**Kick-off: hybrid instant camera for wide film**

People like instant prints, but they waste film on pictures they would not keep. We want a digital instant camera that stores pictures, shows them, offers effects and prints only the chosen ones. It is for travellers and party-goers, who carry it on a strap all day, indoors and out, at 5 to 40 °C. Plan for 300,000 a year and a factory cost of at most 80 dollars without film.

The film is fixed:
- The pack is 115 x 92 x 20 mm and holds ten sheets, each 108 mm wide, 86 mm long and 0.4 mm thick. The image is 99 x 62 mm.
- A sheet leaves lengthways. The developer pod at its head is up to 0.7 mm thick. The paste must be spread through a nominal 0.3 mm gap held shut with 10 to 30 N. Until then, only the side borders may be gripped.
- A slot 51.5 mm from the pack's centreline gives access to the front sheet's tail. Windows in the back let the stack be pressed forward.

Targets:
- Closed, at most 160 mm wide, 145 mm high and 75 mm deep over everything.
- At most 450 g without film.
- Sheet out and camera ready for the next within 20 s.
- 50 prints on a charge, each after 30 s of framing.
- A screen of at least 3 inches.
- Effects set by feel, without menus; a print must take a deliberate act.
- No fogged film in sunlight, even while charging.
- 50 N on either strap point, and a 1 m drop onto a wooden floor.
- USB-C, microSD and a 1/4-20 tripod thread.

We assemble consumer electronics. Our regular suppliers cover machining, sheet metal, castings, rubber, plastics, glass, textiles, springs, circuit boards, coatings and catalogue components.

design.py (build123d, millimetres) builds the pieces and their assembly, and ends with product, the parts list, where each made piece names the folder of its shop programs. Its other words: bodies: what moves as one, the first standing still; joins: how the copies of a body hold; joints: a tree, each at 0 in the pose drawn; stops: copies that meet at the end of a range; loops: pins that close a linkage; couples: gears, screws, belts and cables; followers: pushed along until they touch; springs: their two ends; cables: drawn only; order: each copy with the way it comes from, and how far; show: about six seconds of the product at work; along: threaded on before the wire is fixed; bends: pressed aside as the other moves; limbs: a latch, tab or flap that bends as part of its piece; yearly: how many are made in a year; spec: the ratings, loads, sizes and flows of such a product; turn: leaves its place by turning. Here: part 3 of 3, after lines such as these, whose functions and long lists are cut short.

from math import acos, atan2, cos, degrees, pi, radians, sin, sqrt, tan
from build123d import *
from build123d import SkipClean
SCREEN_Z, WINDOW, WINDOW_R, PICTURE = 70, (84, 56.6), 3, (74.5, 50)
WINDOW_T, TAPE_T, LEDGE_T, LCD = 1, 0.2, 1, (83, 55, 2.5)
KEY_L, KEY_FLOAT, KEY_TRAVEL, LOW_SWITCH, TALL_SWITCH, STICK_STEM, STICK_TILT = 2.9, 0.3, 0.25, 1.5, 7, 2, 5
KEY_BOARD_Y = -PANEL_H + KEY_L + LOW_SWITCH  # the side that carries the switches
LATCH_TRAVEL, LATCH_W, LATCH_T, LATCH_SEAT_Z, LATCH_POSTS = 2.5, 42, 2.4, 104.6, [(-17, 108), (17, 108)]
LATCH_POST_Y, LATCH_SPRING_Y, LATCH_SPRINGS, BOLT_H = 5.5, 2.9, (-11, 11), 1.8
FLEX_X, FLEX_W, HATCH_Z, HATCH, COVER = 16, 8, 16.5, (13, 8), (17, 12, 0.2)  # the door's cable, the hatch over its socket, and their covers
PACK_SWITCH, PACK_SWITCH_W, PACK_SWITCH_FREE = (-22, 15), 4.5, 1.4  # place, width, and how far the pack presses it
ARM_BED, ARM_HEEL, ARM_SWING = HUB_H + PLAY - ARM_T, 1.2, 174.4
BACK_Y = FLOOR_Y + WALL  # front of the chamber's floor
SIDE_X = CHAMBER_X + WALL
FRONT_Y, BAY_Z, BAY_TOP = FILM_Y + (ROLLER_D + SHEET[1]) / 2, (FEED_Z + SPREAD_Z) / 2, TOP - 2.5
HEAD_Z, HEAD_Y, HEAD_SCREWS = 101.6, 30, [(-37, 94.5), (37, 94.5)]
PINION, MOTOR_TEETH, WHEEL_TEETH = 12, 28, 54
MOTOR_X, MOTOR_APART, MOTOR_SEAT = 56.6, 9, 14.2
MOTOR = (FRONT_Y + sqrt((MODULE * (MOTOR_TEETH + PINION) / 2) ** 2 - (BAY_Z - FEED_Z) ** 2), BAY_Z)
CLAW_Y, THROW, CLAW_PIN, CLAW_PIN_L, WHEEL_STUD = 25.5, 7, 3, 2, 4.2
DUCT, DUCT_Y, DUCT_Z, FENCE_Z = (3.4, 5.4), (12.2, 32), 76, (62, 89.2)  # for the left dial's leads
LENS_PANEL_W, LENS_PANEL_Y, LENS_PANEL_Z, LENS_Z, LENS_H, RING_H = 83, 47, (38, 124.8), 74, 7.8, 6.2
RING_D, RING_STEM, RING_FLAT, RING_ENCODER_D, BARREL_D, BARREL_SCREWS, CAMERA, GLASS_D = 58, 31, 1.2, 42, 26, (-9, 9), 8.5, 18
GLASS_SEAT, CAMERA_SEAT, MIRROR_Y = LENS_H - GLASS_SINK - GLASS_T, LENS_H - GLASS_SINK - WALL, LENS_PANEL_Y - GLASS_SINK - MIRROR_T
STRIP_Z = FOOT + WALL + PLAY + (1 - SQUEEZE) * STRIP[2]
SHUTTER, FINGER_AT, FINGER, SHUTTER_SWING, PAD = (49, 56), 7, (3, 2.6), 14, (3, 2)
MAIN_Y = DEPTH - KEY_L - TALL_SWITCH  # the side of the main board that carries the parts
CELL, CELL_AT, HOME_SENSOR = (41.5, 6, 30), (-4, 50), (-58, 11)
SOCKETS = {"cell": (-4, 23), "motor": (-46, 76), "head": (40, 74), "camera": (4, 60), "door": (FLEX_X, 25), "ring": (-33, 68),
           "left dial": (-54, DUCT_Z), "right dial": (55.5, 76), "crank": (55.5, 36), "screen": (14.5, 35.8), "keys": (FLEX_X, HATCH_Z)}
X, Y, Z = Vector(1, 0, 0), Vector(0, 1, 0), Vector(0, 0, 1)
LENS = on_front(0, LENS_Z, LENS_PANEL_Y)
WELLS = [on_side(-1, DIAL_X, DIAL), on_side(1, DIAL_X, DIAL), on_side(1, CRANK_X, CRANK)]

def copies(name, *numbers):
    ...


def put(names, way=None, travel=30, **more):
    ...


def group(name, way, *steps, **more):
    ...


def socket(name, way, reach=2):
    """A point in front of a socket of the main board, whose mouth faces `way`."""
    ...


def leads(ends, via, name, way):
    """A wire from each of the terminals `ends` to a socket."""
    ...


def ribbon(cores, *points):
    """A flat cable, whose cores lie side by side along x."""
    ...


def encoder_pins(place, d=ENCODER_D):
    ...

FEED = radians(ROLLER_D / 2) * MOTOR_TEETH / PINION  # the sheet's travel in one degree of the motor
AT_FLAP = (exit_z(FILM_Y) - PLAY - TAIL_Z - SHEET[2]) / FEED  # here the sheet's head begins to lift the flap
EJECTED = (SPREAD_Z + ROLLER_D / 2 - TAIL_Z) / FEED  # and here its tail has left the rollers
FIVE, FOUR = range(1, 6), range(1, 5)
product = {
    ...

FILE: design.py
    "cables": [
        *leads([(CELL_AT[0] + x, BACK_Y + 3, CELL_AT[1] - CELL[2] / 2) for x in (2, 0, -2)], [(-4, 28.5, 21), (-4, 31.5, 16.5)], "cell", -Z),
        *leads([(26.5 - MOTOR_X, MOTOR[0] + y, BAY_Z - 6) for y in range(-2, 3)], [(-30, 36, 100), (-40, 37, 88)], "motor", Z),
        *leads(encoder_pins(WELLS[0]), [(-SIDE_X - DUCT[0] / 2, y, DUCT_Z) for y in (DUCT_Y[0] - 2, DUCT_Y[0] + 2, DUCT_Y[1])], "left dial", -X),
        *leads(encoder_pins(WELLS[1]), [(61.5, 10, 78), (61.5, 31, 76)], "right dial", X),
        *leads(encoder_pins(WELLS[2]), [(61, 29, 21), (61.8, 34, 30)], "crank", X),
        *leads(encoder_pins(LENS, RING_ENCODER_D), [(-23, 41.5, 75), (-31, 38, 76)], "ring", Z),
        *ribbon(4, (SOCKETS["head"][0], HEAD_Y + 0.5, HEAD_SCREWS[0][1] - 3), (SOCKETS["head"][0], 33, 86), socket("head", Z, 7), socket("head", Z, 3.5)),
        *ribbon(6, (0, LENS_PANEL_Y + CAMERA_SEAT - 4.9, LENS_Z), (0, 43, LENS_Z), socket("camera", Z, 7), socket("camera", Z, 3.5)),
        *ribbon(6, *[(SOCKETS["screen"][0], KEY_BOARD_Y - 0.6, z, "door") for z in (39, SCREEN_Z - LCD[1] / 2)]),
        *ribbon(8, *[(FLEX_X, y, z, "door") for y, z in ((KEY_BOARD_Y + 2, HATCH_Z - 3.5), (KEY_BOARD_Y + 1.6, 7.5), (0.5, STRIP_Z + 0.2))],
                *[(FLEX_X, y, STRIP_Z + 0.28) for y in (6, 15, BACK_Y)], (FLEX_X, MAIN_Y, 8),
                socket("door", -Z, 8), socket("door", -Z, 3.5)),
    ],
    "order": [
        put("Chassis-1"),
        *group("capstan", -Y, put("Feed shaft-1"), put("Capstan wheel-1", -X), put("Capstan wheel-2", X), put("Bearing block-1", -X), put("Bearing block-2", X), put("Roller gear-1", -X)),
        *group("pinch", -Y, put("Feed shaft-2"), put("Pinch tyre-1", -X), put("Pinch tyre-2", X), put("Bearing block-3", -X), put("Bearing block-4", X)),

        *group("front roller", -Y, put("Spreading roller-1"), put("Bearing block-5", -X), put("Bearing block-6", X), put("Roller gear-2", -X), put("Nip gear-1", X)),
        *group("rear roller", -Y, put("Spreading roller-2"), put("Bearing block-7", -X), put("Bearing block-8", X)), put("Nip gear-2", X),
        put(copies("Nip spring", *FOUR), -Y), put("Top cover-1", -Y), put(copies("Cover screw", 1, 2), -Y),
        put("Exposure head-1", Y), put(copies("Head screw", 1, 2), Y),
        put("Motor-1, Motor shaft-1", path=[[11, 0, 0], [0, 30, 0]]), put(copies("Motor screw", 1, 2), -X), put("Motor gear-1", -X), put("Claw wheel-1", -X), put("Wheel screw-1", -X),
        put("Claw-1", path=[[-CLAW_PIN_L, 0, 0], [0, 30, 0]]), put(copies("Claw screw", 1, 2), -X), put("Claw spring-1", -X),
        put("Cell-1", Y),
        *group("main board", Y, put("Main board-1"), put("Front switch-1, Front plunger-1", Y), put("Front switch-2, Front plunger-2", Y), put("Release switch-1, Release plunger-1", Y),
               put("USB socket-1", Y), put("Card socket-1", Y), put("Flash seal-1", Y), put("Port seal-1", Y)),
        put(copies("Board screw", *FIVE), Y),
        # the door's cable is plugged into the main board and laid in its channel now; its other end hangs out at the hinge
        put("Cable cover-2", -Z), put("Light strip-1", -Z),
        {"group": "lens barrel", "steps": [put("Lens barrel-1"), put("Camera module-1", -Y), put("Cover glass-1", Y)]},
        *group("front", Y, put("Front shell-1"), put("Exit flap-1", -Z, 5), put("Flash window-1", Y), put("Mirror-1", Y), put("Tripod nut-1", -Y), put(copies("Key", 6, 7), -Y),
               put("Ring encoder-1, Ring rotor-1", Y), put("Lens ring-1", Y), put("@lens barrel", Y), put(copies("Barrel screw", 1, 2), -Y),
               put("Shutter lever-1", Y), put("Stem screw-4", -Y), put("Return spring-3", -Y), put("Release pad-1", -Y)),
        put(copies("Shell screw", *FOUR), -Y),
        put("Film pack-1", -Y), put("Film sheet-1", Z, 110),  # the user loads the full pack last, through the open door
        {"group": "key board", "steps": [put("Key board-1"), *[put(f"Key switch-{k}, Key plunger-{k}", -Y) for k in FIVE], put("Stick switch-1, Stick stem-1", -Y),
                                         put("Pack switch-1, Pack plunger-1", Y)]},
        {"group": "panel", "steps": [put("Rear panel-1"), put("Window tape-1", -Y), put("Window-1", -Y), put("Screen-1", Y), put(copies("Key", *FIVE), Y), put("@key board", Y),
                                     put(copies("Key board screw", 1, 2, 3), Y), put("Stick cap-1", -Y)]},
        # the finished door lies at the hinge while the cable is led through its slot and plugged in through the hatch, which is then covered
        *group("door", None, put("Door-1"), put("@panel", -Y), put(copies("Panel screw", *FOUR), Y), put("Latch-1", Y), put(copies("Return spring", 1, 2), Y), put(copies("Latch screw", 1, 2), Y),
               put(copies("Pressure spring", 1, 2), Y), put(copies("Spring screw", *FOUR), Y), put("Cable cover-1", Y), path=[[0, 0, 0.3 - BOLT_H], [0, -40, 0]]),
        put("Hinge pin-1", -X), put("Hinge pin-2", X),
        *group("left side", -X, put("Left cap-1"), put("Strap eyelet-1", X), put("Encoder-1, Encoder rotor-1", -X), put("Dial-1", -X), put("Stem screw-1", X)),
        {"group": "crank", "steps": [put("Crank hub-1"), put("Crank pad-1", X), put("Crank arm-1", X), put("Crank pin-1", -Z)]},
        *group("right side", X, put("Right cap-1"), put("Strap eyelet-2", -X), put("Encoder-2, Encoder rotor-2", X), put("Dial-2", X), put("Encoder-3, Encoder rotor-3", X), put("@crank", X),
               put(copies("Stem screw", 2, 3), -X)),
        put(copies("Cap screw", *FIVE), -X), put(copies("Cap screw", *range(6, 11)), X), put("Port cover-1", -X),
    ],
    "show": [
        {"move": {"latch": LATCH_TRAVEL}, "seconds": 0.3}, {"move": {"door": 85, "pack switch": PACK_SWITCH_FREE}, "seconds": 0.8},
        {"move": {"door": 0, "pack switch": 0}, "seconds": 0.8}, {"move": {"latch": 0}, "seconds": 0.2},
        {"move": {"left dial": 90, "right dial": -90, "lens ring": 60}, "seconds": 0.5}, {"move": {"shutter": SHUTTER_SWING}, "light": True, "seconds": 0.3},
        {"move": {"shutter": 0, "crank arm": ARM_SWING}, "seconds": 0.5},
        {"move": {"print key": KEY_TRAVEL}, "seconds": 0.2}, {"move": {"print key": 0}, "seconds": 0.2},  # the board takes the crank's turn as an order only after this push
        {"move": {"crank": 360}, "seconds": 0.8}, {"move": {"motor": AT_FLAP}, "seconds": 0.35, "steady": True},
        {"move": {"motor": AT_FLAP + 25, "flap": 50}, "seconds": 0.1, "steady": True}, {"move": {"motor": EJECTED}, "seconds": 2.1, "steady": True},
    ],
    "spec": {"volts": 3.7, "watts": 2.5, "mates": [["Tripod nut-1", "1/4-20"]],
             # steady loads, and travel in one of the 4.5 motor turns of a print; with the journals' friction they take 77 N mm, the pod's 10 N take 110 for a second, and the current limit holds it to 140
             "work": [{"drive": "motor", "by": "motor", "out": "claw", "travel": THROW * (1 - cos(2 * pi * PINION / WHEEL_TEETH)), "newtons": 5, "rated": 80},
                      {"drive": "motor", "by": "motor", "out": "sheet", "travel": 360 * FEED, "newtons": 6, "rated": 80}]},
}
